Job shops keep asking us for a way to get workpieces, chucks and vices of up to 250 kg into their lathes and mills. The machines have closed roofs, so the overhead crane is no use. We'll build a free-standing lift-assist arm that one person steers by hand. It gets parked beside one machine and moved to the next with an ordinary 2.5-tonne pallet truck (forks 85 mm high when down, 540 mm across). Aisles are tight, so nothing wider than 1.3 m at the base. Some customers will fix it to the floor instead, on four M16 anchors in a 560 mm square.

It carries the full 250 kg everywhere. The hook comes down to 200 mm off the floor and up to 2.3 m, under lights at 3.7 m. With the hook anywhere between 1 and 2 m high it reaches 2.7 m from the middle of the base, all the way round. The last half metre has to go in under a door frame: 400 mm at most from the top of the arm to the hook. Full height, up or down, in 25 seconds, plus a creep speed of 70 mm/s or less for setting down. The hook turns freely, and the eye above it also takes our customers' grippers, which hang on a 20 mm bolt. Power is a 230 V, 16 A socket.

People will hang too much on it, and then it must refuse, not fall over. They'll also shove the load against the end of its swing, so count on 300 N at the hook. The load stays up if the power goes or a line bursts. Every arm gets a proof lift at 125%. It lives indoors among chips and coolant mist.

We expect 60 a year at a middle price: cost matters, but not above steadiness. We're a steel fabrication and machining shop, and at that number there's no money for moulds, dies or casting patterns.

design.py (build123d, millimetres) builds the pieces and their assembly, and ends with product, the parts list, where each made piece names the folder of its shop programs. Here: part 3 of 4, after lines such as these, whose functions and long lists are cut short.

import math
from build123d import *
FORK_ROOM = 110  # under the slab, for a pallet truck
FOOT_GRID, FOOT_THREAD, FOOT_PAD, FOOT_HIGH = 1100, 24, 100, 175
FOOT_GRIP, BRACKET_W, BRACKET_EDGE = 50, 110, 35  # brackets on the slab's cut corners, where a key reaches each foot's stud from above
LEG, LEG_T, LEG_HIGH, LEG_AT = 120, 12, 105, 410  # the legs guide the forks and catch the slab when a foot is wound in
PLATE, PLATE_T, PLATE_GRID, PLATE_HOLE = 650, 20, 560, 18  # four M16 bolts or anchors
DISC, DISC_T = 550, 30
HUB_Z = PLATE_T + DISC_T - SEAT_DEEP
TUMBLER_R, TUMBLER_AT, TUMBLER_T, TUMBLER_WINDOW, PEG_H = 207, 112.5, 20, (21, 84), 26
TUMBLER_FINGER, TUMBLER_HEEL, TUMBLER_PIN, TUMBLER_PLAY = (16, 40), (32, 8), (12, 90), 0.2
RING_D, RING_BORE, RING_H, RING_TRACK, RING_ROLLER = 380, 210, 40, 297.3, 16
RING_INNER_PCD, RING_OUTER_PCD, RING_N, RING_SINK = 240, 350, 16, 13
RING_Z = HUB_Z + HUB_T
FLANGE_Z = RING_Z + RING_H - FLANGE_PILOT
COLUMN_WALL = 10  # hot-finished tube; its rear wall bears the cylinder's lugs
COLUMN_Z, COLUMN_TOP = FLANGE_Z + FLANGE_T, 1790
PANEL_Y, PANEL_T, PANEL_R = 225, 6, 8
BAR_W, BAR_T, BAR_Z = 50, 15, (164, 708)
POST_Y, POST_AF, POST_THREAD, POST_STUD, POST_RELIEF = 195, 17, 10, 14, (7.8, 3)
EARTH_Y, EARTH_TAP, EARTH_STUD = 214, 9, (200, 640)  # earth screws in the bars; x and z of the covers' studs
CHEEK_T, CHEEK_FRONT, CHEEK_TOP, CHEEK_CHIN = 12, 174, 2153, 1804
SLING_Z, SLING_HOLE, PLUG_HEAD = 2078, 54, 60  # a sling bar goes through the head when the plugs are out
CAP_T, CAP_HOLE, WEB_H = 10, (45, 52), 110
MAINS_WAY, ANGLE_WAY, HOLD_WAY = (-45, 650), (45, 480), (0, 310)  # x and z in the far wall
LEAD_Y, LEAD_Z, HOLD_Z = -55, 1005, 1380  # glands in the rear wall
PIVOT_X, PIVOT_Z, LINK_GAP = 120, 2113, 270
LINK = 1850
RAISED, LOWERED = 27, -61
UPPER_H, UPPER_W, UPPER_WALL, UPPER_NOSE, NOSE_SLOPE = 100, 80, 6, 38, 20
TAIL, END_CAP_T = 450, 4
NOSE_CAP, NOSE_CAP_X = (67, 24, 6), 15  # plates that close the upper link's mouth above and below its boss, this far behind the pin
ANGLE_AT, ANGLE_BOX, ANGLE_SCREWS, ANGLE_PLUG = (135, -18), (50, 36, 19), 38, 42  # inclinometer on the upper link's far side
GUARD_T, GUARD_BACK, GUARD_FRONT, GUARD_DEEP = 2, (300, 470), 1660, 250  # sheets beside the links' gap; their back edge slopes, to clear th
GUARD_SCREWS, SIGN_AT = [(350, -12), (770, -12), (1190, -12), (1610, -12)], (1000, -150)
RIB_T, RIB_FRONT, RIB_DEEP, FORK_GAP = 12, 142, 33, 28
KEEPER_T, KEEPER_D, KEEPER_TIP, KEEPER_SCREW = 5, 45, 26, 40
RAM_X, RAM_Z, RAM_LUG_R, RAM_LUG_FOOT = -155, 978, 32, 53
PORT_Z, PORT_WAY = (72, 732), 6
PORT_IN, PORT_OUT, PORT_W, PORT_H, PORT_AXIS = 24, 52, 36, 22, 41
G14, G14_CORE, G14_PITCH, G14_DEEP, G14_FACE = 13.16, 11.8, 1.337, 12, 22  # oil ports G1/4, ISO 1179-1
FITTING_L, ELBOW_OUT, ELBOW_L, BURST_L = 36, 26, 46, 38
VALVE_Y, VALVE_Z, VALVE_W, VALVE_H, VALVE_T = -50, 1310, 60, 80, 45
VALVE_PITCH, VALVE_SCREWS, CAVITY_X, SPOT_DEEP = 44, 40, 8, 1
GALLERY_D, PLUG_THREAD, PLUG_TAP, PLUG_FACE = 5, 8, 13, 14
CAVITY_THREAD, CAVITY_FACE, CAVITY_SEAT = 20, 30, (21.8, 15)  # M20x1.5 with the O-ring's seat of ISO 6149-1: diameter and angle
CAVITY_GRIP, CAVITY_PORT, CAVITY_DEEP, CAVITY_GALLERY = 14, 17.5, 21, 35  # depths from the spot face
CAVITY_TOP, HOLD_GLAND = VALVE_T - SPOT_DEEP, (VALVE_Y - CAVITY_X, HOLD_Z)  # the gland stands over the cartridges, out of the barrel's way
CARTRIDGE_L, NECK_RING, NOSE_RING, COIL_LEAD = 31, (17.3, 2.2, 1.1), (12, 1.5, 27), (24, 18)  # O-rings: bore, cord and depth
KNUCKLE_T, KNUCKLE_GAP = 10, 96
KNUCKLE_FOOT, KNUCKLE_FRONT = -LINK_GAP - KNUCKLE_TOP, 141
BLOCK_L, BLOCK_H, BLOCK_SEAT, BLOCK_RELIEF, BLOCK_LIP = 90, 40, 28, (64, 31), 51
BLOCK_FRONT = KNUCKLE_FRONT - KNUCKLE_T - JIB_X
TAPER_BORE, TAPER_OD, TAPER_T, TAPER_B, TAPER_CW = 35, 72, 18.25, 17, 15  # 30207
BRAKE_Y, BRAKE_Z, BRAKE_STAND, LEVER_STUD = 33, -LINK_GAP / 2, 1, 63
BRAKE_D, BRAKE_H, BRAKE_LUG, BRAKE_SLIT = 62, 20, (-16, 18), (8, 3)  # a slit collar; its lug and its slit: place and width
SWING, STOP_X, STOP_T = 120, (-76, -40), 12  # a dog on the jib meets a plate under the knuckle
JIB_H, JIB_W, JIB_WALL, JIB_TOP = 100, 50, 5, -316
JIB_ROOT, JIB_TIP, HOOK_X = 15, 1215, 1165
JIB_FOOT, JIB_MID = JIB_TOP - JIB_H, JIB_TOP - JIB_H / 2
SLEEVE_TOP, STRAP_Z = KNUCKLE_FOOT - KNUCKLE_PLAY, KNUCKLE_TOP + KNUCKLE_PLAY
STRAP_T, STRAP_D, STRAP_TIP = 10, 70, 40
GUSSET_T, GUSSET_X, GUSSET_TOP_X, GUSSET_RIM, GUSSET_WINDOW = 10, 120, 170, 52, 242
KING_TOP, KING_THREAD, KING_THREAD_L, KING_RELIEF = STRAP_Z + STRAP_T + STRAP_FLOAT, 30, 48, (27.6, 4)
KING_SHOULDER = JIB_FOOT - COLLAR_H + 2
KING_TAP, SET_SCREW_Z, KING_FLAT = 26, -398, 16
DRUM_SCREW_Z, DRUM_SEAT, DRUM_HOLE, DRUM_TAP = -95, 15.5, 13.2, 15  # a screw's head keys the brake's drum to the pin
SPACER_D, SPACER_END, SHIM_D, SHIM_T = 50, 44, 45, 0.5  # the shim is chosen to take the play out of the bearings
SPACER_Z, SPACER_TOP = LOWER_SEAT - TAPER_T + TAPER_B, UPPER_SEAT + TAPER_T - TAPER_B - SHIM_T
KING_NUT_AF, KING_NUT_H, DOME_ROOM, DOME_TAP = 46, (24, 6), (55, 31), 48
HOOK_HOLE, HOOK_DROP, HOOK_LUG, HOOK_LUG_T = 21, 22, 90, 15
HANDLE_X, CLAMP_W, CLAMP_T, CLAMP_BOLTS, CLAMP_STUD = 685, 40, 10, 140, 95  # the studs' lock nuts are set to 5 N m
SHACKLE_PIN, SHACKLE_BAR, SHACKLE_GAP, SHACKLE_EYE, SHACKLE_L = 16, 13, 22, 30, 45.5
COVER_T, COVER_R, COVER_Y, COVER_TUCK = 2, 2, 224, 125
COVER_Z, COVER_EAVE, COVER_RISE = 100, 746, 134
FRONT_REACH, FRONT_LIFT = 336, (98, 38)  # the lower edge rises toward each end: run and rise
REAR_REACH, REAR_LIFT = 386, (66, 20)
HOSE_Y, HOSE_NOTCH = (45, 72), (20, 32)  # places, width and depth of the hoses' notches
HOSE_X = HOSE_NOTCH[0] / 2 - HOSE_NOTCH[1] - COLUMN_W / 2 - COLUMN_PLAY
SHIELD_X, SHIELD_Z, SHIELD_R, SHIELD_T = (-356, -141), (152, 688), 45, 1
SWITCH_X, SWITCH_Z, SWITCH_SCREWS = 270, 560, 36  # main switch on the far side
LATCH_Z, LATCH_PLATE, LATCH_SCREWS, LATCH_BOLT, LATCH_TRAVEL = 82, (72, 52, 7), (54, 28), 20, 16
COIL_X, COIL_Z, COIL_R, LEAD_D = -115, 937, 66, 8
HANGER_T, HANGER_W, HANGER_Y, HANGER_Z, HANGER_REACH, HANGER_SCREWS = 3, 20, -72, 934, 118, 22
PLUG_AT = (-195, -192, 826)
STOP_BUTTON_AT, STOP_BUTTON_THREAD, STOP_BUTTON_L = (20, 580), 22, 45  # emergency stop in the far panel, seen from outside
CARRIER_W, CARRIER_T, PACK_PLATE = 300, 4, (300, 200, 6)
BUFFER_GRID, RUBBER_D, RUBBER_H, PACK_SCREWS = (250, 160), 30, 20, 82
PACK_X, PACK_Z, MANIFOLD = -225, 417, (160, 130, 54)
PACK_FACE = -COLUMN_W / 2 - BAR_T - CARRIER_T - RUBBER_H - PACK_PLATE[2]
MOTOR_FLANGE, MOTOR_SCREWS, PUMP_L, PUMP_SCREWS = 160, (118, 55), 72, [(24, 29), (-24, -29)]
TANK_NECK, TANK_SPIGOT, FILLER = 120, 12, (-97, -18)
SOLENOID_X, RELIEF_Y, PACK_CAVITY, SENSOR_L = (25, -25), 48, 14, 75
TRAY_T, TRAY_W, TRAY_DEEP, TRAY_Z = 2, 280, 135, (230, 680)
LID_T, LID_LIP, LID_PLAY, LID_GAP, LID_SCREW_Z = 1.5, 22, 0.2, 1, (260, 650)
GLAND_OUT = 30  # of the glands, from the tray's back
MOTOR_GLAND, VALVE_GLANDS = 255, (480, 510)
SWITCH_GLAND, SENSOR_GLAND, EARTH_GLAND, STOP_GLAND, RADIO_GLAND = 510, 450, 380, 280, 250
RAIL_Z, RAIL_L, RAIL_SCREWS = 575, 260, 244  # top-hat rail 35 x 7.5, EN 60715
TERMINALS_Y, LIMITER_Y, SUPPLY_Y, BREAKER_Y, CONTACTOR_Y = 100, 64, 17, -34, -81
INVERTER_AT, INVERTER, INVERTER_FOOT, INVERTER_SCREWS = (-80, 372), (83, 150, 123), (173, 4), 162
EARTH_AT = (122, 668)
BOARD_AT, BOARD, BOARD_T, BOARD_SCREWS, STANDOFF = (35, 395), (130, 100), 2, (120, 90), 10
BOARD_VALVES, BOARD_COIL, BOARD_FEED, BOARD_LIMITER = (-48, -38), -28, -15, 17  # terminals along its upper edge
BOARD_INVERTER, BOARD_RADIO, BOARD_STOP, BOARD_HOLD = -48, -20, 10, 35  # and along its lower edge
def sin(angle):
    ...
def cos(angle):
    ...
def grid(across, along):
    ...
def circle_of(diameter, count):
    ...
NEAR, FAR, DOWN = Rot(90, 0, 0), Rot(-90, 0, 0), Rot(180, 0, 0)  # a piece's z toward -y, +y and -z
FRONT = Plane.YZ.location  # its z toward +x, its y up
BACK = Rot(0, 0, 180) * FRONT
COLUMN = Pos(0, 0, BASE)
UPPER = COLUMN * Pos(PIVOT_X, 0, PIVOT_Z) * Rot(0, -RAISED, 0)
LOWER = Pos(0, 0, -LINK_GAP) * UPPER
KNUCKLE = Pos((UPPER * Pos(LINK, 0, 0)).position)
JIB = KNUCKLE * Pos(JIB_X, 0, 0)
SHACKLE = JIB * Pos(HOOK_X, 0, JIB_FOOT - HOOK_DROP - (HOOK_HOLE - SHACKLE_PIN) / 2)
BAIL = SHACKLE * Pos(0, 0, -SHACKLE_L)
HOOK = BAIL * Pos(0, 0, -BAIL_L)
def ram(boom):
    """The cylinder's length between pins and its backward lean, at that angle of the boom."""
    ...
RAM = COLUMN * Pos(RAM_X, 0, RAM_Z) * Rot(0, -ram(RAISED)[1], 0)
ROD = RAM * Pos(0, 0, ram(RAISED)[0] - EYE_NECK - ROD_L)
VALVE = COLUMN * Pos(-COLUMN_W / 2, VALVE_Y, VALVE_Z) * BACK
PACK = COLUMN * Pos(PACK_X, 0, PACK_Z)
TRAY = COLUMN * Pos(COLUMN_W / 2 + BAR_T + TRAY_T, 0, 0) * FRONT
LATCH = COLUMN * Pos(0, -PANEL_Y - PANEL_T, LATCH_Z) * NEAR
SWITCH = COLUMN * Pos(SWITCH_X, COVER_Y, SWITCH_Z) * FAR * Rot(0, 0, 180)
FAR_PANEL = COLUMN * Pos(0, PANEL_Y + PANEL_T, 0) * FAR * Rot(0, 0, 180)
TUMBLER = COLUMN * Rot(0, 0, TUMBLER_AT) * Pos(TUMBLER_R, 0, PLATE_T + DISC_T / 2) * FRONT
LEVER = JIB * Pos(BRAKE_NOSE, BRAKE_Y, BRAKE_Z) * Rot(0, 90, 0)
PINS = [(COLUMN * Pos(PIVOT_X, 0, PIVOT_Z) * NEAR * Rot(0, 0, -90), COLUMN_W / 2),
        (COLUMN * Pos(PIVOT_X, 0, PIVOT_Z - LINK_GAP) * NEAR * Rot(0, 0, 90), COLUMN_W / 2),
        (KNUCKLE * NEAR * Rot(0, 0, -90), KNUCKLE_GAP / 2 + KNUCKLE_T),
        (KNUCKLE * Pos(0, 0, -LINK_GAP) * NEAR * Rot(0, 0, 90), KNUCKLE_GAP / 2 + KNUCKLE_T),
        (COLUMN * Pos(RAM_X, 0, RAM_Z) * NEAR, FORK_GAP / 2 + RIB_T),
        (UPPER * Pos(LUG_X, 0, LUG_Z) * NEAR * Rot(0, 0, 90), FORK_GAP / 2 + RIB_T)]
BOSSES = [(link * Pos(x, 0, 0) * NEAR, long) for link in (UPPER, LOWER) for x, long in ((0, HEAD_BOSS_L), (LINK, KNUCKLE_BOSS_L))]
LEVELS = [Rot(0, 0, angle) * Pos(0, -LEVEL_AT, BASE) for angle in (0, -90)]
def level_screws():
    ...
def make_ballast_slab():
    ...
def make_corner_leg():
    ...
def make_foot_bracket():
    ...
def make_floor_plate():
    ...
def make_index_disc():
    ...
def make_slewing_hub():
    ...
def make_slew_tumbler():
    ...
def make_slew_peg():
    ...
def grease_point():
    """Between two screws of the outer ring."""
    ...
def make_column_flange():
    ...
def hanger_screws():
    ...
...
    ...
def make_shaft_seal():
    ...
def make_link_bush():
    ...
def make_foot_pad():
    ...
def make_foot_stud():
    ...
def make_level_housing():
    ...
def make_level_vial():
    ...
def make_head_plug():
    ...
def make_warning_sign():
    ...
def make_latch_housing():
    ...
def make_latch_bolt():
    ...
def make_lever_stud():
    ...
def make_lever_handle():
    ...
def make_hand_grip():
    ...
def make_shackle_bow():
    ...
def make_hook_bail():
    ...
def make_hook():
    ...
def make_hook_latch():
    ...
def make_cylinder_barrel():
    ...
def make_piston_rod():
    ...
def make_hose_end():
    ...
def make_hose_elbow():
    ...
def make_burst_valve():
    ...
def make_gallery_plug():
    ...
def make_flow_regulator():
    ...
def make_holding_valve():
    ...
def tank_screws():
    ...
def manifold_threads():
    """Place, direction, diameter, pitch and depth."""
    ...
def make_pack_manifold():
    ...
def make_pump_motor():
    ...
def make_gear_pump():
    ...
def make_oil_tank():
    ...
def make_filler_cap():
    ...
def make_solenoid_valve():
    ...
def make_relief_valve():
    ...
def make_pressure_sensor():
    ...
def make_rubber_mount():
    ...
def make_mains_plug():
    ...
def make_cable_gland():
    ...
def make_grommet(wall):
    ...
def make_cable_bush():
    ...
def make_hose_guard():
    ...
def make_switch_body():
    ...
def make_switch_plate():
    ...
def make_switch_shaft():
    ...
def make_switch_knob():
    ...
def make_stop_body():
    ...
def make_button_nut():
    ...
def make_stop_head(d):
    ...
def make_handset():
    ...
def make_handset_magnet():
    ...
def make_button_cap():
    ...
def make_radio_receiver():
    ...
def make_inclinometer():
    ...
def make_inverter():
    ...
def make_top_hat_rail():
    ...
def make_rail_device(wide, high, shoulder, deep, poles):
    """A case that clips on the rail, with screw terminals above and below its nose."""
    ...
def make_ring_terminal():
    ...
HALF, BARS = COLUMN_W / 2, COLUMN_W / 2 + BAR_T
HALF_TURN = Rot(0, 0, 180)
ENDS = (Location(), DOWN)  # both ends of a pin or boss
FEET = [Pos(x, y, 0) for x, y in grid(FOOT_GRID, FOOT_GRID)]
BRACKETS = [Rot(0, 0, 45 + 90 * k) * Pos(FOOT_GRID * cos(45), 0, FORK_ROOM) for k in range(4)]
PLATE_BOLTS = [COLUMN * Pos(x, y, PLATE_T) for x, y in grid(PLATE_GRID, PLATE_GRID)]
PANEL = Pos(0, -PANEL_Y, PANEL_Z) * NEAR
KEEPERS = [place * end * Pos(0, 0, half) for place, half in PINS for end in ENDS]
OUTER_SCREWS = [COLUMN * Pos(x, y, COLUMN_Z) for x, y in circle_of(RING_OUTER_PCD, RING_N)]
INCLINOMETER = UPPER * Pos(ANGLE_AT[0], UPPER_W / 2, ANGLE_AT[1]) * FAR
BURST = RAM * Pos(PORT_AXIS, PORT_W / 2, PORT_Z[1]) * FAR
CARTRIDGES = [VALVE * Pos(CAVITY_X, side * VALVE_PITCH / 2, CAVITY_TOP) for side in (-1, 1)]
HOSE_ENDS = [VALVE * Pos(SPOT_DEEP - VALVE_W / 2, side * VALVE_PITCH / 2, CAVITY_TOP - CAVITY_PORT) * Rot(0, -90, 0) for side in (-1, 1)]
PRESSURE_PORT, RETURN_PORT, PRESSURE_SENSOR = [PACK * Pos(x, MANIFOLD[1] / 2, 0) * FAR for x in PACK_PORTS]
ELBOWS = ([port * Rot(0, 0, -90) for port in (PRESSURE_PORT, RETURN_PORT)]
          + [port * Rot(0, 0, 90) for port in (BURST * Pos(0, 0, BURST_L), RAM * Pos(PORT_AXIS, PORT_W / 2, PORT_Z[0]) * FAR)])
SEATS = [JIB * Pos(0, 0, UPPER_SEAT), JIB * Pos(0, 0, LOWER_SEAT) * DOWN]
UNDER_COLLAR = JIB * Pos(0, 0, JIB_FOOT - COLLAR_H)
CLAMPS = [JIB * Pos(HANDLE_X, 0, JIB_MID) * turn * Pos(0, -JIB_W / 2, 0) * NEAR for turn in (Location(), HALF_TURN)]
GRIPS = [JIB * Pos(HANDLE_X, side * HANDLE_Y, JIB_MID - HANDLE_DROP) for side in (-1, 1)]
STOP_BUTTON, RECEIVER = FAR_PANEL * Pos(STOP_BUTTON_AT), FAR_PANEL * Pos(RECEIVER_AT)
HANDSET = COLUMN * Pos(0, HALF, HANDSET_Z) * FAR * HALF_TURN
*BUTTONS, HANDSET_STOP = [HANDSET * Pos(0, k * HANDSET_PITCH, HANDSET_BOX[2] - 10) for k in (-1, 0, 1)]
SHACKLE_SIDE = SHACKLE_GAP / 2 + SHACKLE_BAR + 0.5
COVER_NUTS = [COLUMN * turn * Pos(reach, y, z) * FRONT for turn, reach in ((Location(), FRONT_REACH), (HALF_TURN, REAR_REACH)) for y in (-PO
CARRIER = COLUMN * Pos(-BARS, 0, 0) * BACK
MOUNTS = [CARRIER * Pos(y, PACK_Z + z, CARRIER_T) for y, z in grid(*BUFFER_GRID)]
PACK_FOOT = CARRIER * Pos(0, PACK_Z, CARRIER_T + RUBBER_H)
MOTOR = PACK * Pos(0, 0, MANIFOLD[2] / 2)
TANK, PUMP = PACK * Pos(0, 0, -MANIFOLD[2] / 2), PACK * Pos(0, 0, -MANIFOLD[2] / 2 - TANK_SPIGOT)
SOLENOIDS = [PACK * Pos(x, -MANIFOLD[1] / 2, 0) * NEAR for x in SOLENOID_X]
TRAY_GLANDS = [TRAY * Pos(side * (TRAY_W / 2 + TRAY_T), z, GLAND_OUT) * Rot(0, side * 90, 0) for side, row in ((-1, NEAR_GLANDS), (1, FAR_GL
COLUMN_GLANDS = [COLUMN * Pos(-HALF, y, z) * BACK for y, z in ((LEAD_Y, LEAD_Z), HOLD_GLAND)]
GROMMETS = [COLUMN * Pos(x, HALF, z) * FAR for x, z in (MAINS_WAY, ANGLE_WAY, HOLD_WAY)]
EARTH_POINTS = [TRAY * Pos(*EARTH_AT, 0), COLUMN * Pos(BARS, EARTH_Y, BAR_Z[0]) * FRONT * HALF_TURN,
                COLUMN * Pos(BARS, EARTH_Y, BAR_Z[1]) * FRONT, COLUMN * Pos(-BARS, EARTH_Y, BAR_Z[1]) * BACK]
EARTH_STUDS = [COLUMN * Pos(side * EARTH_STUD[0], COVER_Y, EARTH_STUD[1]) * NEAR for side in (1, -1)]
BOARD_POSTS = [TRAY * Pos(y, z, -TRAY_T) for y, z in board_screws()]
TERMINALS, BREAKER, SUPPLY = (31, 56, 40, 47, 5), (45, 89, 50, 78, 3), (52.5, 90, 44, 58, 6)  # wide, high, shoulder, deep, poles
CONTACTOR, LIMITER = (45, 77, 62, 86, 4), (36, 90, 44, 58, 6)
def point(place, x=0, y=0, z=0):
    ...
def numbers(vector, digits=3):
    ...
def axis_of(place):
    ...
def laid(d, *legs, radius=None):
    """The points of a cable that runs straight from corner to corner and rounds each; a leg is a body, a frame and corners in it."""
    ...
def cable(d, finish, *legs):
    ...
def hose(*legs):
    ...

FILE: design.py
def mains_lead():
    """From the plug, seven turns round the hanger, through the column and into the control box."""
    turns, first, pitch, lean = 7, PLUG_AT[1] + 6, 9, 30
    through = laid(LEAD_D, ("plug", COLUMN, (*PLUG_AT[:2], PLUG_AT[2] + 56), (*PLUG_AT[:2], PLUG_AT[2] + 60)))[:1]
    for angle in range(150, -360 * turns + 150 + 1, -60):
        y = first + pitch * (150 - angle) / 360
        through.append(["column", numbers(point(COLUMN, COIL_X + COIL_R * cos(angle), y, COIL_Z + COIL_R * sin(angle)), 2), numbers((sin(angle), 0.03, -cos(angle)))])
    rest = laid(LEAD_D, ("column", COLUMN, (-145, LEAD_Y - lean, LEAD_Z), (-145, LEAD_Y, LEAD_Z), (MAINS_WAY[0], LEAD_Y, LEAD_Z), (MAINS_WAY[0], 20, 900),
                         (MAINS_WAY[0], 20, MAINS_WAY[1]), (MAINS_WAY[0], 205, MAINS_WAY[1]), (GLAND_X, 205, MAINS_WAY[1]), (GLAND_X, TERMINALS_Y, MAINS_WAY[1]),
                         (GLAND_X, TERMINALS_Y, RAIL_Z + TERMINALS[1] / 2)))
    return {"d": LEAD_D, "finish": "#fa6a30 plastic", "through": through + rest}


GLAND_X = BARS + TRAY_T + GLAND_OUT
BOARD_X = BARS + STANDOFF + BOARD_T + 5  # the height of the wires in the board's terminals
HOSE_D, HOSE_BEND, SIGNAL_D, CONTROL_D, WIRE_D, CORE_PITCH = 12, 75, 5, 7, 3, 3.5


def harness():
    column, lane, high_x = ("column", COLUMN), 190, GLAND_X + 13
    inside = lambda place, *at: point(place, *at) - point(COLUMN)
    low, top = lambda device: RAIL_Z - device[1] / 2, lambda device: RAIL_Z + device[1] / 2
    upper, lower = (BOARD_AT[1] + side * BOARD[1] / 2 for side in (1, -1))
    inverter_top, inverter_low = (INVERTER_AT[1] + side * INVERTER[1] / 2 for side in (1, -1))

    def from_board(terminal, edge, z, side):
        """From a terminal on that edge to the height z, and sideways out to the glands' plane."""
        y = BOARD_AT[0] + terminal
        return (BOARD_X, y, edge), (BOARD_X, y, z), (GLAND_X, y + side * 45, z)

    def to_board(x, y, z, terminal):
        """From a device on the rail down to a terminal on the upper edge."""
        return (x, y, z), (x, y, upper + 55), (BOARD_X, BOARD_AT[0] + terminal, upper + 20), (BOARD_X, BOARD_AT[0] + terminal, upper)

    cables = [mains_lead()]
    # main switch, with a loop that lets the cover come off
    z = SWITCH_GLAND
    cables.append(cable(LEAD_D, "black rubber", (*column, (GLAND_X, TERMINALS_Y, low(TERMINALS)), (GLAND_X, TERMINALS_Y, z), (GLAND_X, COVER_Y - 17, z),
                                                 (SWITCH_X - 70, COVER_Y - 17, z), (SWITCH_X - 70, COVER_Y - 17, z - 220), (SWITCH_X, COVER_Y - 17, z - 220),
                                                 (SWITCH_X, COVER_Y - 17, SWITCH_Z - 21.5))))
    # pump motor
    y, z, box = INVERTER_AT[0] - 15, MOTOR_GLAND, inside(MOTOR, 0, -142, 120)
    cables.append(cable(LEAD_D, "black rubber", (*column, (GLAND_X, y, inverter_low), (GLAND_X, y, z), (GLAND_X, -206, z), (40, -206, z),
                                                 (-120, -206, box.Z), (box.X, -206, box.Z), tuple(box))))
    # lowering valves
    for terminal, z, solenoid, y in zip(BOARD_VALVES, VALVE_GLANDS, SOLENOIDS, (-185, -192)):
        plug = inside(solenoid, 0, 36, 62)
        cables.append(cable(SIGNAL_D, "black rubber", (*column, *from_board(terminal, upper, z, -1), (GLAND_X, y, z), (0, y, z), (-130, y, plug.Z), (plug.X, y, plug.Z), tuple(plug))))
    # holding valve, up the column
    (x, z), (y, up), coil = HOLD_WAY, HOLD_GLAND, inside(CARTRIDGES[1], 0, *COIL_LEAD)
    cables.append(cable(SIGNAL_D, "black rubber", (*column, *from_board(BOARD_HOLD, lower, z, 1), (GLAND_X, lane, z), (x, lane, z), (x, y, z), (x, y, up),
                                                   (coil.X, y, up), tuple(coil))))
    # pressure sensor
    z, plug = SENSOR_GLAND, inside(PRESSURE_SENSOR, 0, 0, SENSOR_L)
    cables.append(cable(SIGNAL_D, "black rubber", (*column, (GLAND_X, LIMITER_Y, low(LIMITER)), (GLAND_X, LIMITER_Y, z), (GLAND_X, lane, z),
                                                   (-100, lane, z), (-170, lane, plug.Z), (plug.X, lane, plug.Z), tuple(plug))))
    # inclinometer, up the column; its cable is at its longest with the boom raised
    (x, z), y, plug = ANGLE_WAY, LIMITER_Y + 12, -ANGLE_BOX[0] / 2 - ANGLE_PLUG
    cables.append(cable(SIGNAL_D, "black rubber",
                        (*column, (GLAND_X, y, low(LIMITER)), (GLAND_X, y, z), (GLAND_X, lane, z), (x, lane, z), (*CAP_HOLE, z), (*CAP_HOLE, COLUMN_TOP + 120)),
                        ("upper link", INCLINOMETER, *[(*at, ANGLE_BOX[2] / 2) for at in ((plug - 20, 52), (plug - 20, 0), (plug, 0))])))
    # emergency stop and radio receiver in the far panel
    z, contacts = STOP_GLAND, inside(STOP_BUTTON, 0, 0, -STOP_BUTTON_L)
    cables.append(cable(SIGNAL_D, "grey plastic", (*column, *from_board(BOARD_STOP, lower, z, 1), (GLAND_X, lane, z), (60, lane, z), (contacts.X, contacts.Y - 20, z),
                                                   (contacts.X, contacts.Y - 20, contacts.Z), tuple(contacts))))
    z, back = RADIO_GLAND, inside(RECEIVER, 0, 0, 4)
    cables.append(cable(CONTROL_D, "grey plastic", (*column, *from_board(BOARD_RADIO, lower, z, 1), (GLAND_X, lane + 8, z), (back.X, lane + 8, z), (back.X, lane + 8, back.Z), tuple(back))))
    # live and neutral in the control box: terminals to breaker, breaker to supply and contactor, contactor to inverter
    for x, colour in ((GLAND_X, "brown plastic"), (GLAND_X - CORE_PITCH, "blue plastic")):
        for a, b, y0, y1, over in [(TERMINALS, BREAKER, TERMINALS_Y - 12, BREAKER_Y, 65), (BREAKER, SUPPLY, BREAKER_Y + 15, SUPPLY_Y - 13, 57),
                                   (BREAKER, CONTACTOR, BREAKER_Y - 15, CONTACTOR_Y + 6, 57)]:
            cables.append(cable(WIRE_D, colour, (*column, (x, y0, top(a)), (x, y0, RAIL_Z + over), (x, y1, RAIL_Z + over), (x, y1, top(b)))))
        cables.append(cable(WIRE_D, colour, (*column, (x + 18, CONTACTOR_Y - 6, low(CONTACTOR)), (x + 18, CONTACTOR_Y - 6, inverter_top))))
    # from the board to the supply, the limiter, the contactor's coil and the inverter's inputs
    for y, colour in ((CORE_PITCH / 2, "red plastic"), (-CORE_PITCH / 2, "blue plastic")):
        cables.append(cable(WIRE_D, colour, (*column, *to_board(GLAND_X, BOARD_AT[0] + BOARD_FEED + y, low(SUPPLY), BOARD_FEED + y))))
    cables.append(cable(SIGNAL_D, "grey plastic", (*column, *to_board(GLAND_X, LIMITER_Y - 12, low(LIMITER), BOARD_LIMITER))))
    y, z = CONTACTOR_Y + 15, low(CONTACTOR) - 18
    cables.append(cable(SIGNAL_D, "grey plastic", (*column, (high_x, y, low(CONTACTOR)), (high_x, y, z), *to_board(high_x, BOARD_AT[0] + BOARD_COIL, z, BOARD_COIL)[::2],
                                                   (BOARD_X, BOARD_AT[0] + BOARD_COIL, upper))))
    *way, under = from_board(BOARD_INVERTER, lower, inverter_low - 25, -1)
    cables.append(cable(SIGNAL_D, "grey plastic", (*column, *way, under, (*under[:2], inverter_low))))
    # earth leads: terminals to tray, inverter and column, and from the column to each cover, with a loop that lets it come off
    x, y, stud = BARS + 10, TERMINALS_Y + 10, BARS + TRAY_T + 3
    cables.append(cable(WIRE_D, "green plastic", (*column, (x, y, top(TERMINALS)), (x, y, top(TERMINALS) + 15), (stud, EARTH_AT[0], EARTH_AT[1] - 30), (stud, EARTH_AT[0], EARTH_AT[1] - 18))))
    z = low(LIMITER) - 8
    cables.append(cable(WIRE_D, "green plastic", (*column, (x, y - 18, low(TERMINALS)), (x, y - 18, z), (x, INVERTER_AT[0] + 4, z), (x, INVERTER_AT[0] + 4, inverter_top))))
    z = EARTH_GLAND
    cables.append(cable(SIGNAL_D, "green plastic", (*column, (x, y, low(TERMINALS)), (x, y, z + 50), (GLAND_X, y, z), (GLAND_X, EARTH_Y, z),
                                                    (BARS + 3, EARTH_Y, z - 42), (BARS + 3, EARTH_Y, BAR_Z[0] + 18))))
    (x, z), y = EARTH_STUD, COVER_Y - COVER_T - 3
    for side in (1, -1):
        cables.append(cable(WIRE_D, "green plastic", (*column, (side * (BARS + 3), EARTH_Y, BAR_Z[1] - 18), (side * (BARS + 3), EARTH_Y, z - 150),
                                                      (side * x, y, z - 150), (side * x, y, z - 18))))
    # hoses, outside the column: pump to valve block, valve block to the rod side, piston side to the tank
    inlet, outlet = [inside(end, 0, 0, FITTING_L) for end in HOSE_ENDS]
    tips = [elbow * Pos(ELBOW_L, 0, ELBOW_OUT) * Rot(0, 90, 0) for elbow in ELBOWS]
    pump, tank, wide, deck = inside(tips[0]), inside(tips[1]), inlet.Y + HOSE_BEND + 10, COVER_EAVE + COVER_RISE
    cables.append(hose((*column, tuple(pump), (pump.X, pump.Y, deck - 240), (HOSE_X, HOSE_Y[1], deck - 90), (HOSE_X, HOSE_Y[1], deck + 80),
                        (inlet.X, wide, inlet.Z - 150), (inlet.X, wide, inlet.Z), tuple(inlet))))
    cables.append(hose((*column, tuple(outlet), (outlet.X, wide, outlet.Z), (outlet.X, wide + 25, outlet.Z + 140)), ("barrel", tips[2], (0, 0, 45), (0, 0, 0))))
    cables.append(hose(("barrel", tips[3], (0, 0, 0), (0, 0, 25)),
                       (*column, (HOSE_X, HOSE_Y[0], deck + 20), (HOSE_X, HOSE_Y[0], deck - 60), (tank.X, tank.Y, deck - 180), tuple(tank))))
    return cables


# ================================================================ words for the product
ORANGE, DARK, ZINC, BLACK = "#fa6a30 paint", "#424245 paint", "zinc steel", "black plastic"
S235, S355, SHEET, CHROMOLY = "mild steel S235", "structural steel S355", "steel DC01", "alloy steel 42CrMo4"
UP, UNDER, FORE, AFT, LEFT, RIGHT = [0, 0, 1], [0, 0, -1], [1, 0, 0], [-1, 0, 0], [0, -1, 0], [0, 1, 0]  # LEFT is the near side


def made(material, finish, *names, **more):
    return {name: {"folder": name.lower().replace(" ", "_"), "material": material, "finish": finish, **more} for name in names}


def bought(what, material, finish, grams, *threads):
    return {"bought": what, "material": material, "finish": finish, "grams": grams, **({"threads": list(threads)} if threads else {})}


def thread(male, d, pitch, start, end):
    ends = [list(at) if isinstance(at, tuple) else [0, 0, at] for at in (start, end)]
    return {"male": male, "d": d, "pitch": pitch, "from": ends[0], "to": ends[1]}


def of(name, first=1, last=None):
    """Copies of a piece: one, or a run of them."""
    return [f"{name}-{k}" for k in range(first, (last or first) + 1)]


def one(*names):
    return [f"{name}-1" for name in names]


def put(copies, way=None, travel=None):
    return {"put": copies, **({"from": way, "travel": travel} if way else {})}


def group(name, *steps):
    return {"group": name, "steps": list(steps)}


def joined(how, host, copies):
    return [[copy, host, how] for copy in copies]


def joint(name, kind, on, moves, place, axis, **more):
    return {"name": name, "type": kind, "on": on, "moves": moves, "at": numbers(point(place)), "axis": axis, **more}


def pinned(pin, number, first_keeper, travel):
    """A pin, then a keeper and its screw on each side."""
    near, far = first_keeper, first_keeper + 1
    return [put(of(pin, number), LEFT, travel), put(of("Pin keeper", near), LEFT, 30), put(of("Pin keeper", far), RIGHT, 30),
            put(of("Keeper screw", near), LEFT, 30), put(of("Keeper screw", far), RIGHT, 30)]


def ring_fitted(name, high):
    """The outer ring's fasteners come in over the lower cross bars, from the front and from behind."""
    ahead = [x > -1 for x, _ in circle_of(RING_OUTER_PCD, RING_N)]
    return [{"put": [f"{name}-{k + 1}" for k in range(RING_N) if ahead[k] == (way > 0)], "path": [[0, 0, high], [way, 0, 0]]} for way in (300, -300)]


def earthed(number):
    """A cover's stud, pressed in from outside, with its terminal and nut."""
    return [put(of("Earth stud", number), RIGHT, 20), put(of("Earth terminal", 4 + number), LEFT, 20), put(of("Earth nut", number), LEFT, 20)]


if __name__ == "__main__":
    leg, foot_pad, foot_stud, level, vial = make_corner_leg(), make_foot_pad(), make_foot_stud(), make_level_housing(), make_level_vial()
    bar, cheek, lug, rib, keeper = make_cross_bar(), make_head_cheek(), make_cylinder_lug(), make_tail_rib(), make_pin_keeper()
    head_boss, knuckle_boss, nose_cap, bush = make_head_boss(), make_knuckle_boss(), make_nose_cap(), make_link_bush()
    head_pin, knuckle_pin, cylinder_pin, head_plug = make_head_pin(), make_knuckle_pin(), make_cylinder_pin(), make_head_plug()
    hose_end, elbow, neck_ring, nose_ring = make_hose_end(), make_hose_elbow(), make_o_ring(*NECK_RING[:2]), make_o_ring(*NOSE_RING[:2])
    knuckle_cheek, bearing_block, cup, cone, seal = make_knuckle_cheek(), make_bearing_block(), make_taper_cup(), make_taper_cone(), make_shaft_seal()
    clamp, handle, grip, button_cap, hose_guard = make_handle_clamp(), make_handle_tube(), make_hand_grip(), make_button_cap(), make_hose_guard()
    m12, m12_washer = make_hex_bolt(12, 50, 18, 7.5), make_ring(24, 13, 2.5)
    front_post, rear_post, mount, solenoid = make_front_post(), make_rear_post(), make_rubber_mount(), make_solenoid_valve()
    gland, gland_nut, grommet, standoff, ring_terminal = make_cable_gland(), make_gland_nut(), make_grommet(COLUMN_WALL), make_ring(4.2, 3, STANDOFF), make_ring_terminal()
    m16, m16_washer, m10_washer, dome_nut, m8_nut = make_hex_bolt(16, 55, 24, 10), make_ring(30, 17, 3), make_ring(20, 10.5, 2), make_dome_nut(), make_nut(8, 13, 6.8, 2.4)
    cap = {size: make_cap_screw(*size) for size in ((4, 12), (4, 25), (6, 45), (6, 55), (8, 12), (8, 16), (8, 90), (10, 20), (12, 60))}
    round_head, pan = {size: make_button_screw(*size) for size in ((4, 8), (4, 12), (5, 10), (6, 10), (8, 16))}, make_pan_screw()

    assembly = Compound(children=[
        Pos(0, 0, FORK_ROOM) * make_ballast_slab(),  # Ballast slab-1
        *[place * make_foot_bracket() for place in BRACKETS],  # Foot bracket
        *[Rot(0, 0, 90 * k) * Pos(LEG_AT, LEG_AT, FORK_ROOM - LEG_HIGH) * leg for k in range(4)],  # Corner leg
        *[place * foot_pad for place in FEET],  # Foot pad
        *[place * foot_stud for place in FEET],  # Foot stud
        *[place * Pos(0, 0, FORK_ROOM) * DOWN * make_nut(FOOT_THREAD, 36, 12) for place in FEET],  # Foot nut
        *[place * level for place in LEVELS],  # Level housing
        *[place * vial for place in LEVELS],  # Level vial
        *[Pos(at) * Pos(0, 0, 4) * cap[4, 12] for at in level_screws()],  # Level screw
        COLUMN * make_floor_plate(),  # Floor plate-1
        COLUMN * Pos(0, 0, PLATE_T) * make_index_disc(),  # Index disc-1
        COLUMN * Pos(0, 0, HUB_Z) * make_slewing_hub(),  # Slewing hub-1
        TUMBLER * Pos(0, 0, -TUMBLER_T / 2) * make_slew_tumbler(),  # Slew tumbler-1
        TUMBLER * Pos(0, 0, DISC / 2 - TUMBLER_R) * DOWN * make_dowel(*TUMBLER_PIN),  # Tumbler pin-1
        *[place * m16_washer for place in PLATE_BOLTS],  # Plate washer
        *[place * Pos(0, 0, 3) * m16 for place in PLATE_BOLTS],  # Plate bolt
        COLUMN * Pos(0, 0, RING_Z) * make_slewing_inner_ring(),  # Slewing inner ring-1
        COLUMN * Pos(0, 0, RING_Z) * make_slewing_outer_ring(),  # Slewing outer ring-1
        *[COLUMN * Pos(x, y, RING_Z + RING_H - RING_SINK) * cap[12, 60] for x, y in circle_of(RING_INNER_PCD, RING_N)],  # Inner ring screw

        *[place * m12_washer for place in OUTER_SCREWS],  # Ring washer
        *[place * Pos(0, 0, 2.5) * m12 for place in OUTER_SCREWS],  # Outer ring screw
        COLUMN * Pos(*grease_point(), COLUMN_Z) * make_grease_nipple(),  # Grease nipple-1

        COLUMN * Pos(0, 0, FLANGE_Z) * make_column_flange(),  # Column flange-1
        COLUMN * Rot(0, 0, TUMBLER_AT + 180) * Pos(TUMBLER_R - TUMBLER_T / 2, 0, FLANGE_Z) * FRONT * make_slew_peg(),  # Slew peg-1
        COLUMN * Pos(0, 0, COLUMN_Z) * make_column_tube(),  # Column tube-1
        *[COLUMN * turn * Pos(HALF, 0, z) * FRONT * bar for turn in (Location(), HALF_TURN) for z in BAR_Z],  # Cross bar
        COLUMN * PANEL * make_latch_panel(),  # Latch panel-1
        COLUMN * HALF_TURN * PANEL * make_side_panel(),  # Side panel-1
        *[COLUMN * Pos(PIVOT_X, y, PIVOT_Z) * NEAR * cheek for y in (CHEEK_T - HALF, HALF)],  # Head cheek
        COLUMN * Pos(0, 0, COLUMN_TOP) * make_head_cap(),  # Head cap-1
        COLUMN * Pos(-CAP_T / 2, 0, COLUMN_TOP + CAP_T) * FRONT * make_head_web(),  # Head web-1
        *[COLUMN * Pos(RAM_X, y, RAM_Z) * NEAR * lug for y in (-FORK_GAP / 2, FORK_GAP / 2 + RIB_T)],  # Cylinder lug
        *[COLUMN * Pos(0, 0, SLING_Z) * side * Pos(0, 0, HALF) * head_plug for side in (NEAR, FAR)],  # Head plug
        LATCH * make_latch_housing(),  # Latch housing-1
        LATCH * make_latch_bolt(),  # Latch bolt-1
        *[LATCH * Pos(x, y, LATCH_PLATE[2]) * cap[8, 12] for x, y in grid(*LATCH_SCREWS)],  # Latch screw
        COLUMN * Pos(-HALF, HANGER_Y, HANGER_Z) * NEAR * make_lead_hanger(),  # Lead hanger-1
        *[COLUMN * Pos(-HALF - HANGER_T, LEAD_Y, z) * BACK * round_head[5, 10] for z in hanger_screws()],  # Hanger screw

        UPPER * make_upper_link_tube(),  # Upper link tube-1
        LOWER * make_lower_link_tube(),  # Lower link tube-1
        *[UPPER * Pos(0, y, 0) * NEAR * rib for y in (-FORK_GAP / 2, FORK_GAP / 2 + RIB_T)],  # Tail rib
        UPPER * Pos(END_CAP_T - TAIL, 0, 0) * BACK * make_tail_cap(),  # Tail cap-1
        *[UPPER * side * Pos(LINK - NOSE_CAP_X, 0, UPPER_H / 2 - UPPER_WALL) * BACK * nose_cap for side in (Location(), DOWN)],  # Nose cap
        *[place * head_boss for place, _ in BOSSES[::2]],  # Head boss
        *[place * knuckle_boss for place, _ in BOSSES[1::2]],  # Knuckle boss
        *[place * end * Pos(0, 0, long / 2) * bush for place, long in BOSSES for end in ENDS],  # Link bush
        *[place * head_pin for place, _ in PINS[:2]],  # Head pin
        *[place * knuckle_pin for place, _ in PINS[2:4]],  # Knuckle pin
        *[place * cylinder_pin for place, _ in PINS[4:]],  # Cylinder pin
        *[place * keeper for place in KEEPERS],  # Pin keeper
        *[place * Pos(KEEPER_SCREW, 0, KEEPER_T) * round_head[8, 16] for place in KEEPERS],  # Keeper screw
        INCLINOMETER * make_inclinometer(),  # Inclinometer-1
        *[UPPER * Pos(at) * FAR * Pos(0, 0, ANGLE_BOX[2]) * cap[4, 25] for at in angle_screws()],  # Inclinometer screw
        *[UPPER * Pos(0, y, 0) * NEAR * make_gap_guard() for y in (-UPPER_W / 2, UPPER_W / 2 + GUARD_T)],  # Gap guard
        *[UPPER * Pos(x, side * (UPPER_W / 2 + GUARD_T), z) * turn * round_head[5, 10] for side, turn in ((-1, NEAR), (1, FAR)) for x, z in GUARD_SCREWS],  # Guard screw
        *[UPPER * Pos(SIGN_AT[0], side * (UPPER_W / 2 + GUARD_T), SIGN_AT[1]) * turn * make_warning_sign() for side, turn in ((-1, NEAR), (1, FAR * HALF_TURN))],  # Warning sign

        RAM * make_cylinder_barrel(),  # Cylinder barrel-1
        ROD * make_piston_rod(),  # Piston rod-1
        VALVE * make_valve_block(),  # Valve block-1
        CARTRIDGES[0] * make_flow_regulator(),  # Flow regulator-1
        CARTRIDGES[1] * make_holding_valve(),  # Holding valve-1
        *[place * Pos(0, 0, -NECK_RING[2]) * neck_ring for place in CARTRIDGES],  # Neck O-ring
        *[place * Pos(0, 0, -NOSE_RING[2]) * nose_ring for place in CARTRIDGES],  # Nose O-ring
        VALVE * Pos(CAVITY_X, SPOT_DEEP - VALVE_H / 2, CAVITY_TOP - CAVITY_GALLERY) * NEAR * make_gallery_plug(),  # Gallery plug-1
        BURST * make_burst_valve(),  # Burst valve-1
        *[VALVE * Pos(side * VALVE_SCREWS / 2, 0, VALVE_T - 7) * cap[6, 45] for side in (-1, 1)],  # Valve screw
        *[place * hose_end for place in HOSE_ENDS],  # Hose end
        *[place * elbow for place in ELBOWS],  # Hose elbow

        *[KNUCKLE * Pos(0, y, 0) * NEAR * knuckle_cheek for y in (-KNUCKLE_GAP / 2, KNUCKLE_GAP / 2 + KNUCKLE_T)],  # Knuckle cheek
        JIB * Pos(BLOCK_FRONT, 0, BRAKE_Z) * FRONT * make_knuckle_front(),  # Knuckle front-1
        *[seat * Pos(0, 0, BLOCK_SEAT) * bearing_block for seat in SEATS],  # Bearing block
        JIB * Pos(0, 0, KNUCKLE_FOOT - STOP_T) * make_stop_plate(),  # Stop plate-1
        JIB * Pos(0, 0, BRAKE_Z - BRAKE_H / 2) * make_brake_collar(),  # Brake collar-1
        LEVER * make_lever_stud(),  # Lever stud-1
        LEVER * make_lever_handle(),  # Lever handle-1
        *[seat * cup for seat in SEATS],  # Bearing cup
        *[seat * cone for seat in SEATS],  # Bearing cone
        *[seat * Pos(0, 0, BLOCK_SEAT) * DOWN * seal for seat in SEATS],  # Bearing seal
        SEATS[0] * Pos(0, 0, TAPER_T) * make_distance_sleeve(),  # Distance sleeve-1
        SEATS[1] * Pos(0, 0, TAPER_T) * make_distance_ring(),  # Distance ring-1
        JIB * Pos(0, 0, SPACER_Z) * make_bearing_spacer(),  # Bearing spacer-1
        JIB * Pos(0, 0, SPACER_TOP) * make_ring(SHIM_D, TAPER_BORE, SHIM_T),  # Bearing shim-1
        JIB * Pos(-DRUM_SEAT, 0, DRUM_SCREW_Z) * BACK * cap[8, 12],  # Drum screw-1

        JIB * Pos(0, 0, JIB_MID) * make_jib_tube(),  # Jib tube-1
        JIB * Pos(JIB_TIP - END_CAP_T, 0, JIB_MID) * FRONT * make_jib_cap(),  # Jib cap-1
        JIB * Pos(0, 0, JIB_TOP) * make_stop_dog(),  # Stop dog-1
        JIB * Pos(0, 0, JIB_FOOT) * make_jib_sleeve(),  # Jib sleeve-1
        JIB * Pos(0, GUSSET_T / 2, JIB_TOP) * NEAR * make_jib_gusset(),  # Jib gusset-1
        JIB * Pos(0, 0, STRAP_Z) * make_jib_strap(),  # Jib strap-1
        JIB * Pos(HOOK_X, HOOK_LUG_T / 2, JIB_FOOT - HOOK_DROP) * NEAR * make_hook_lug(),  # Hook lug-1
        JIB * make_king_pin(),  # King pin-1
        JIB * Pos(0, 0, KING_TOP) * make_king_cap(),  # King cap-1
        JIB * Pos(0, 0, KING_TOP + STRAP_T) * make_countersunk_screw(),  # King screw-1
        UNDER_COLLAR * make_king_collar(),  # King collar-1
        UNDER_COLLAR * DOWN * make_nut(KING_THREAD, KING_NUT_AF, *KING_NUT_H),  # King nut-1
        UNDER_COLLAR * DOWN * make_dome_grip(),  # Dome grip-1
        JIB * Pos(-DRUM_SEAT - 10, 0, SET_SCREW_Z) * BACK * make_set_screw(8, 10),  # King set screw-1
        *[place * clamp for place in CLAMPS],  # Handle clamp
        *[place * Pos(0, 0, CLAMP_T) * handle for place in CLAMPS],  # Handle tube
        *[place * grip for place in GRIPS],  # Hand grip
        *[CLAMPS[1] * Pos(0, side * CLAMP_BOLTS / 2, (CLAMP_STUD - JIB_W) / 2) * make_threaded_rod(8, CLAMP_STUD) for side in (-1, 1)],  # Handle stud
        *[place * Pos(0, side * CLAMP_BOLTS / 2, CLAMP_T) * m8_nut for place in CLAMPS for side in (-1, 1)],  # Handle nut
        SHACKLE * make_shackle_bow(),  # Shackle bow-1
        SHACKLE * Pos(0, SHACKLE_SIDE, 0) * FAR * make_hex_bolt(SHACKLE_PIN, 65, 24, 10),  # Shackle bolt-1
        SHACKLE * Pos(0, -SHACKLE_SIDE, 0) * NEAR * make_nut(SHACKLE_PIN, 24, 13),  # Shackle nut-1
        BAIL * make_hook_bail(),  # Hook bail-1
        HOOK * make_hook(),  # Hook-1
        HOOK * make_hook_latch(),  # Hook latch-1

        HANDSET * make_handset(),  # Handset-1
        HANDSET * make_handset_magnet(),  # Handset magnet-1
        *[place * button_cap for place in BUTTONS],  # Button cap
        HANDSET_STOP * make_stop_head(30),  # Handset stop-1
        RECEIVER * make_radio_receiver(),  # Radio receiver-1
        *[FAR_PANEL * Pos(x, z, 4) * round_head[5, 10] for x, z in receiver_screws()],  # Receiver screw
        RECEIVER * make_cable_bush(),  # Cable bush-1
        STOP_BUTTON * make_stop_body(),  # Emergency stop body-1
        STOP_BUTTON * make_stop_head(40),  # Emergency stop head-1
        STOP_BUTTON * Pos(0, 0, -PANEL_T) * DOWN * make_button_nut(),  # Button nut-1

        CARRIER * make_pack_carrier(),  # Pack carrier-1
        *[CARRIER * Pos(y, z, CARRIER_T) * cap[8, 16] for y, z in mount_holes()],  # Carrier screw
        *[place * mount for place in MOUNTS],  # Rubber mount
        *[place * nut * m8_nut for nut in (Pos(0, 0, -CARRIER_T) * DOWN, Pos(0, 0, RUBBER_H + PACK_PLATE[2])) for place in MOUNTS],  # Mount nut
        PACK_FOOT * make_pack_plate(),  # Pack plate-1
        *[PACK_FOOT * Pos(side * PACK_SCREWS / 2, 0, 0) * DOWN * cap[10, 20] for side in (-1, 1)],  # Pack screw
        PACK * make_pack_manifold(),  # Pack manifold-1
        MOTOR * make_pump_motor(),  # Pump motor-1
        *[TANK * Pos(x, y, 7) * DOWN * cap[6, 55] for x, y in grid(*MOTOR_SCREWS)],  # Motor screw
        PUMP * make_gear_pump(),  # Gear pump-1
        *[PUMP * Pos(x, y, -PUMP_L) * DOWN * cap[8, 90] for x, y in PUMP_SCREWS],  # Pump screw
        TANK * make_oil_tank(),  # Oil tank-1
        *[TANK * place * Pos(0, 0, 3) * round_head[6, 10] for place in tank_screws()],  # Tank screw
        TANK * Pos(FILLER[0], 0, FILLER[1]) * make_filler_cap(),  # Filler cap-1
        *[place * solenoid for place in SOLENOIDS],  # Lowering valve
        COLUMN * Pos(PACK_FACE - MANIFOLD[0], RELIEF_Y, PACK_Z) * BACK * make_relief_valve(),  # Relief valve-1
        PRESSURE_SENSOR * make_pressure_sensor(),  # Pressure sensor-1

        TRAY * make_control_tray(),  # Control tray-1
        *[TRAY * Pos(y, z, 0) * cap[8, 16] for y, z in mount_holes()],  # Tray screw
        TRAY * Pos(0, sum(TRAY_Z) / 2, TRAY_DEEP + LID_GAP) * make_control_lid(),  # Control lid-1
        *[TRAY * Pos(at) * Rot(0, -90 * along[0], 0) * Pos(0, 0, LID_PLAY + LID_T) * round_head[4, 8] for at, along in tray_taps()[-4:]],  # Lid screw
        TRAY * Pos(0, RAIL_Z, 0) * make_top_hat_rail(),  # Top-hat rail-1
        *[TRAY * Pos(side * RAIL_SCREWS / 2, RAIL_Z, 1) * round_head[4, 8] for side in (-1, 1)],  # Rail screw
        TRAY * Pos(TERMINALS_Y, RAIL_Z, 0) * make_rail_device(*TERMINALS),  # Mains terminals-1
        TRAY * Pos(BREAKER_Y, RAIL_Z, 0) * make_rail_device(*BREAKER),  # Motor breaker-1
        TRAY * Pos(SUPPLY_Y, RAIL_Z, 0) * make_rail_device(*SUPPLY),  # Power supply-1
        TRAY * Pos(CONTACTOR_Y, RAIL_Z, 0) * make_rail_device(*CONTACTOR),  # Contactor-1
        TRAY * Pos(LIMITER_Y, RAIL_Z, 0) * make_rail_device(*LIMITER),  # Load limiter-1
        TRAY * Pos(INVERTER_AT) * make_inverter(),  # Inverter-1
        *[TRAY * Pos(y, z, INVERTER_FOOT[1]) * round_head[4, 8] for y, z in inverter_screws()],  # Inverter screw
        *[place * ring_terminal for place in EARTH_POINTS + [stud * Pos(0, 0, COVER_T) for stud in EARTH_STUDS]],  # Earth terminal
        *[place * Pos(0, 0, 0.8) * round_head[4, 8] for place in EARTH_POINTS],  # Earth screw
        *[place * make_clinch_stud() for place in EARTH_STUDS],  # Earth stud
        *[place * Pos(0, 0, COVER_T + 0.8) * make_nut(4, 7, 3.2, 1.8) for place in EARTH_STUDS],  # Earth nut
        *[place * standoff for place in BOARD_POSTS],  # Board standoff
        TRAY * Pos(*BOARD_AT, STANDOFF - TRAY_T) * make_relay_board(),  # Relay board-1
        *[place * Pos(0, 0, STANDOFF + BOARD_T) * pan for place in BOARD_POSTS],  # Board screw
        *[place * gland for place in TRAY_GLANDS + COLUMN_GLANDS],  # Cable gland
        *[place * Pos(0, 0, -TRAY_T) * DOWN * gland_nut for place in TRAY_GLANDS],  # Gland nut
        *[place * grommet for place in GROMMETS],  # Grommet
        COLUMN * Pos(*CAP_HOLE, COLUMN_TOP + CAP_T) * make_grommet(CAP_T),  # Head grommet-1
        COLUMN * Pos(PLUG_AT) * make_mains_plug(),  # Mains plug-1

        *[COLUMN * Pos(BARS, y, z) * FRONT * front_post for y in (-POST_Y, POST_Y) for z in BAR_Z],  # Front post
        *[COLUMN * Pos(-BARS, y, z) * BACK * rear_post for y in (-POST_Y, POST_Y) for z in BAR_Z],  # Rear post
        COLUMN * make_front_cover(),  # Front cover-1
        COLUMN * HALF_TURN * make_rear_cover(),  # Rear cover-1
        COLUMN * Pos(SHIELD_X[0], -COVER_Y, SHIELD_Z[0]) * NEAR * make_type_shield(),  # Type shield-1
        *[COLUMN * Pos(HOSE_X, y, COVER_EAVE + COVER_RISE) * hose_guard for y in HOSE_Y],  # Hose grommet
        *[place * m10_washer for place in COVER_NUTS],  # Cover washer
        *[place * Pos(0, 0, 2) * dome_nut for place in COVER_NUTS],  # Cover nut
        SWITCH * make_switch_body(),  # Main switch body-1
        SWITCH * make_switch_plate(),  # Main switch plate-1
        SWITCH * make_switch_shaft(),  # Main switch shaft-1
        SWITCH * make_switch_knob(),  # Main switch knob-1
        *[SWITCH * Pos(x, y, 2.5) * round_head[4, 12] for x, y in grid(SWITCH_SCREWS, SWITCH_SCREWS)],  # Switch screw
    ])

    SLEWING_RING = "sealed crossed roller slewing ring 210 x 380 x 40, outer ring tapped, inner ring counterbored, static 281 kN"
    TAPER, CYLINDER = "taper roller bearing 30207, 35 x 72 x 18.25", "hydraulic cylinder 50/30 x 600, bushed eyes 25, ports G1/4, 180 bar"
    CARTRIDGE, STEM, MALE_G14 = thread(True, CAVITY_THREAD, 1.5, 0, -PACK_CAVITY), thread(True, CAVITY_THREAD, 1.5, -4, 1 - CAVITY_GRIP), thread(True, G14, G14_PITCH, 0, 1 - G14_DEEP)
    FOOT, LEVEL, SLEW_LATCH = "levelling foot M24 x 150, swivel pad 100, 40 kN", "screw-on spirit level 58 x 14", "cam-action spring latch 20 mm, with a rest that holds it drawn back, zinc steel"
    CLAMP_LEVER, D_SHACKLE = "indexing clamp lever, 63 long, with a stud M8 of 63", "dee shackle bow 13 mm for a bolt of 16, 2 t"
    SWIVEL_HOOK, MAIN_SWITCH = "swivel hook with safety latch, grade 80, 1.12 t", "rotary cam switch 0-1, 2 poles, 230 V 20 A, front 48 x 48"
    RADIO = "cordless crane radio handset with its cells, two two-step buttons that spring back, a latching stop and a pot magnet in its back"
    EMERGENCY_STOP = "emergency stop button 22 mm, mushroom 40, latching, 24 V 3 A"
    ALONG_RAM, BOOM_FORE, BOOM_BACK, BOOM_UNDER = axis_of(RAM), axis_of(UPPER * FRONT), axis_of(UPPER * BACK), axis_of(UPPER * DOWN)
    STROKE_USED = round(ram(LOWERED)[0] - ram(RAISED)[0], 1)
    PACK_PARTS = one("Pump motor", "Gear pump", "Oil tank", "Filler cap", "Relief valve", "Pressure sensor")
    DEVICES = one("Mains terminals", "Load limiter", "Power supply", "Motor breaker", "Contactor")

    product = {
        "name": "Hydraulic parallelogram lifting arm, 250 kg, on a movable base",
        "yearly": 60,
        "pieces": {
            **made(S235, DARK, "Ballast slab", "Corner leg"),
            **made(S235, DARK, "Foot bracket", threads=[thread(False, FOOT_THREAD, 3, 0, FOOT_GRIP)]),
            **made(S235, ORANGE, "Latch panel", "Side panel"),
            **made(S355, DARK, "Floor plate", "Index disc", "Knuckle cheek", "Knuckle front", "Bearing block", "Stop plate"),
            **made(S355, ORANGE, "Column flange", "Column tube", "Head cheek", "Head cap", "Head web", "Cylinder lug", "Upper link tube",
                   "Lower link tube", "Tail rib", "Tail cap", "Nose cap", "Head boss", "Knuckle boss", "Jib tube", "Jib cap", "Jib sleeve", "Jib gusset", "Jib strap", "Hook lug",
                   "Stop dog", "Slew peg", "King cap", "King collar"),
            **made(S355, ORANGE, "Cross bar", threads=[thread(False, POST_THREAD, 1.5, (x, 0, 0), (x, 0, BAR_T)) for x in (-POST_Y, POST_Y)]),
            **made(CHROMOLY, "chrome", "Head pin", "Knuckle pin", "Cylinder pin"),
            **made(S235, ZINC, "Pin keeper", "Pack carrier", "Pack plate"),
            **made(S355, ZINC, "Slew tumbler"),
            **made(S355, "blackened steel", "Slewing hub", "Valve block", "Bearing spacer"),
            **made("brass C360", "brass", "Brake collar"),
            **made(CHROMOLY, "blackened steel", "Distance ring", "Distance sleeve"),
            **made(CHROMOLY, "blackened steel", "King pin", threads=[thread(True, KING_THREAD, 1.5, KING_SHOULDER - KING_THREAD_L, KING_SHOULDER - KING_RELIEF[1])]),
            **made("acetal (POM)", BLACK, "Dome grip", threads=[thread(False, KING_THREAD, 1.5, DOME_ROOM[1], DOME_TAP)]),
            **made(S235, "black paint", "Handle tube", "Lead hanger"),
            **made(S355, "black paint", "Handle clamp"),
            **made(SHEET, DARK, "Front cover", "Rear cover"),
            **made("galvanised steel DX51D", ZINC, "Control tray", "Control lid"),
            **made("aluminium 5052-H32", "#c4c4c4 paint", "Type shield"),
            **made("aluminium 5052-H32", ORANGE, "Gap guard"),
            **{name: {**made(S355, ZINC, name)[name], "threads": [thread(True, POST_THREAD, 1.5, -POST_STUD, -POST_RELIEF[1]),
                                                                  thread(True, POST_THREAD, 1.5, post_length(reach) + POST_RELIEF[1], post_length(reach) + POST_STUD)]}
               for name, reach in (("Front post", FRONT_REACH), ("Rear post", REAR_REACH))},
            **made("FR4", "green plastic", "Relay board"),

            **{name: {"bought": size, **({"finish": ZINC} if name in ("Keeper screw", "Latch screw") else {})} for name, size in {
                "Level screw": "ISO4762 M4x12", "Plate washer": "ISO7089 M16", "Plate bolt": "ISO4017 M16x55", "Inner ring screw": "ISO4762 M12x60",
                "Outer ring screw": "ISO4017 M12x50", "Ring washer": "ISO7089 M12", "Tumbler pin": "ISO2338 12x90", "Latch screw": "ISO4762 M8x12",
                "Hanger screw": "ISO7380 M5x10", "Keeper screw": "ISO7380 M8x16", "Inclinometer screw": "ISO4762 M4x25", "Guard screw": "ISO7380 M5x10", "Inverter screw": "ISO7380 M4x8",
                "Neck O-ring": "ORING 17.3x2.2", "Nose O-ring": "ORING 12x1.5", "Valve screw": "ISO4762 M6x45",
                "Drum screw": "ISO4762 M8x12", "King screw": "ISO10642 M12x30", "King set screw": "ISO4026 M8x10", "Handle stud": f"ROD M8x{CLAMP_STUD}", "Handle nut": "ISO7040 M8",
                "Receiver screw": "ISO7380 M5x10", "Carrier screw": "ISO4762 M8x16", "Mount nut": "ISO7040 M8", "Pack screw": "ISO4762 M10x20", "Tray screw": "ISO4762 M8x16",
                "Motor screw": "ISO4762 M6x55", "Pump screw": "ISO4762 M8x90", "Tank screw": "ISO7380 M6x10",
                "Lid screw": "ISO7380 M4x8", "Rail screw": "ISO7380 M4x8", "Earth screw": "ISO7380 M4x8", "Earth stud": "STUD M4x10", "Earth nut": "ISO10511 M4",
                "Board standoff": "STANDOFF M3x10", "Board screw": "ISO7045 M3x6",
                "Cable gland": "GLAND M16", "Cover washer": "ISO7089 M10", "Cover nut": "DIN1587 M10", "Switch screw": "ISO7380 M4x12"}.items()},
            "Foot pad": bought(FOOT, "steel", "black paint", 800),
            "Foot stud": bought(FOOT, "steel", ZINC, 660, thread(True, FOOT_THREAD, 3, 78, FOOT_HIGH)),
            "Foot nut": bought("thin hexagon nut M24, ISO 4035", "steel", ZINC, 60, thread(False, FOOT_THREAD, 3, 0, 12)),
            "Level housing": bought(LEVEL, "aluminium", "black paint", 17),
            "Level vial": bought(LEVEL, "acrylic", "#b8e04a plastic", 2),
            "Slewing outer ring": bought(SLEWING_RING, "steel", "blackened steel", 11895,
                                         *[thread(False, 12, 1.75, (x, y, 0), (x, y, RING_H)) for x, y in circle_of(RING_OUTER_PCD, RING_N)]),
            "Slewing inner ring": bought(SLEWING_RING, "steel", "blackened steel", 9405),
            "Grease nipple": bought("grease nipple M6, DIN 71412 A, straight", "steel", ZINC, 3, thread(True, 6, 1, 0, -5.5)),
            "Head plug": bought("hole plug 54, head 60, polyethylene", "LDPE", BLACK, 12),
            "Warning sign": bought("self-adhesive warning sign, crushing of hands, 100 wide", "PVC", "yellow plastic", 3),
            "Latch housing": bought(SLEW_LATCH, "steel", "black paint", 400),
            "Latch bolt": bought(SLEW_LATCH, "steel", ZINC, 320),
            "Link bush": bought("flanged composite bush 30 x 34 x 26, flange 42", "steel", "bronze", 46),
            "Cylinder barrel": bought(CYLINDER, "steel", DARK, 6400,
                                      *[thread(False, G14, G14_PITCH, (PORT_AXIS, PORT_W / 2, z), (PORT_AXIS, PORT_W / 2 - G14_DEEP - 1, z)) for z in PORT_Z]),
            "Piston rod": bought(CYLINDER, "steel", "chrome", 4800),
            "Flow regulator": bought("pressure-compensated flow regulator cartridge M20x1.5, 0.5 to 2 l/min, free reverse flow", "steel", "blackened steel", 210, STEM),
            "Holding valve": bought("solenoid seat valve cartridge M20x1.5, normally closed, free reverse flow, 24 V 8 W, with lead and manual release", "steel", BLACK, 260, STEM),
            "Burst valve": bought("in-line hose-burst valve G1/4 male to female, with seal, shuts at 4 l/min, 350 bar", "steel", ZINC, 75,
                                  MALE_G14, thread(False, G14, G14_PITCH, BURST_L, BURST_L - G14_DEEP - 1)),
            "Gallery plug": bought("hydraulic blanking plug M8x1 with captive nitrile seal, ISO 9974-4, 400 bar", "steel", ZINC, 6, thread(True, PLUG_THREAD, 1, 0, -8)),
            "Hose end": bought("crimped hose fitting DN6, G1/4 male swivel with seal, 400 bar", "steel", ZINC, 70, MALE_G14),
            "Hose elbow": bought("crimped hose fitting DN6, 90 degrees, G1/4 male swivel with seal, 400 bar", "steel", ZINC, 85, MALE_G14),
            "Lever stud": bought(CLAMP_LEVER, "steel", "blackened steel", 38, thread(True, 8, 1.25, 0, -LEVER_STUD)),
            "Lever handle": bought(CLAMP_LEVER, "zinc", "black paint", 60),
            "Bearing cup": bought(TAPER, "steel", "steel", 106),
            "Bearing cone": bought(TAPER, "steel", "steel", 214),
            "Bearing seal": bought("rotary shaft seal 50 x 72 x 8, type A, nbr", "rubber NBR", "black rubber", 37),
            "King nut": bought("nylon-insert nut M30x1.5, DIN 985, 30 high", "steel", ZINC, 210, thread(False, KING_THREAD, 1.5, 0, KING_NUT_H[0])),
            "Bearing shim": bought("shim ring 35 x 45 x 0.5, steel, DIN 988", "steel", "steel", 2.5),
            "Hand grip": bought("push-on hand grip 22 x 100", "rubber", "black rubber", 30),
            "Shackle bow": bought(D_SHACKLE, "steel", ZINC, 240),
            "Shackle bolt": bought("shackle safety bolt 16 x 65, grade 8.8", "steel", ZINC, 140, thread(True, SHACKLE_PIN, 2, -2 * SHACKLE_SIDE + 4, -65)),
            "Shackle nut": bought("all-metal lock nut M16, 13 high", "steel", ZINC, 30, thread(False, SHACKLE_PIN, 2, 0, 13)),
            "Hook bail": bought(SWIVEL_HOOK, "steel", "#b81424 paint", 210),
            "Hook": bought(SWIVEL_HOOK, "steel", "#b81424 paint", 340),
            "Hook latch": bought(SWIVEL_HOOK, "steel", ZINC, 12),
            "Handset": bought(RADIO, "PA6", "yellow plastic", 240),
            "Handset magnet": bought(RADIO, "steel", ZINC, 40),
            "Button cap": bought(RADIO, "PA6", "white plastic", 2),
            "Handset stop": bought(RADIO, "PA6", "red plastic", 9),
            "Radio receiver": bought("crane radio receiver 24 V 4 W, two stop relays in series and four function relays, with lead", "PA6", "grey plastic", 380),
            "Emergency stop body": bought(EMERGENCY_STOP, "PA6", "yellow plastic", 30, thread(True, STOP_BUTTON_THREAD, 1, 0, -16)),
            "Emergency stop head": bought(EMERGENCY_STOP, "PA6", "red plastic", 14),
            "Button nut": bought("panel nut M22x1, 27 across flats", "brass", "nickel", 8, thread(False, STOP_BUTTON_THREAD, 1, 0, 4)),
            "Rubber mount": bought("rubber buffer mount 30 x 20 M8, two studs 20 mm", "rubber", "black rubber", 48,
                                   thread(True, 8, 1.25, 0, -20), thread(True, 8, 1.25, RUBBER_H, RUBBER_H + 20)),
            "Pack manifold": bought("power pack centre manifold with check valve and two compensated lowering throttles, 0.5 and 1.5 l/min, ports G1/4, 250 bar", "aluminium", "aluminium", 2900,
                                    *[thread(False, d, pitch, at, tuple(Vector(at) + Vector(along) * deep)) for at, along, d, pitch, deep in manifold_threads()]),
            "Pump motor": bought("three-phase motor 230 V 1.1 kW, 2800 rpm, flange 160, with slotted coupling", "aluminium", "#2d4f7c paint", 11000,
                                 *[thread(False, 6, 1, (x, y, 0), (x, y, 12)) for x, y in grid(*MOTOR_SCREWS)]),
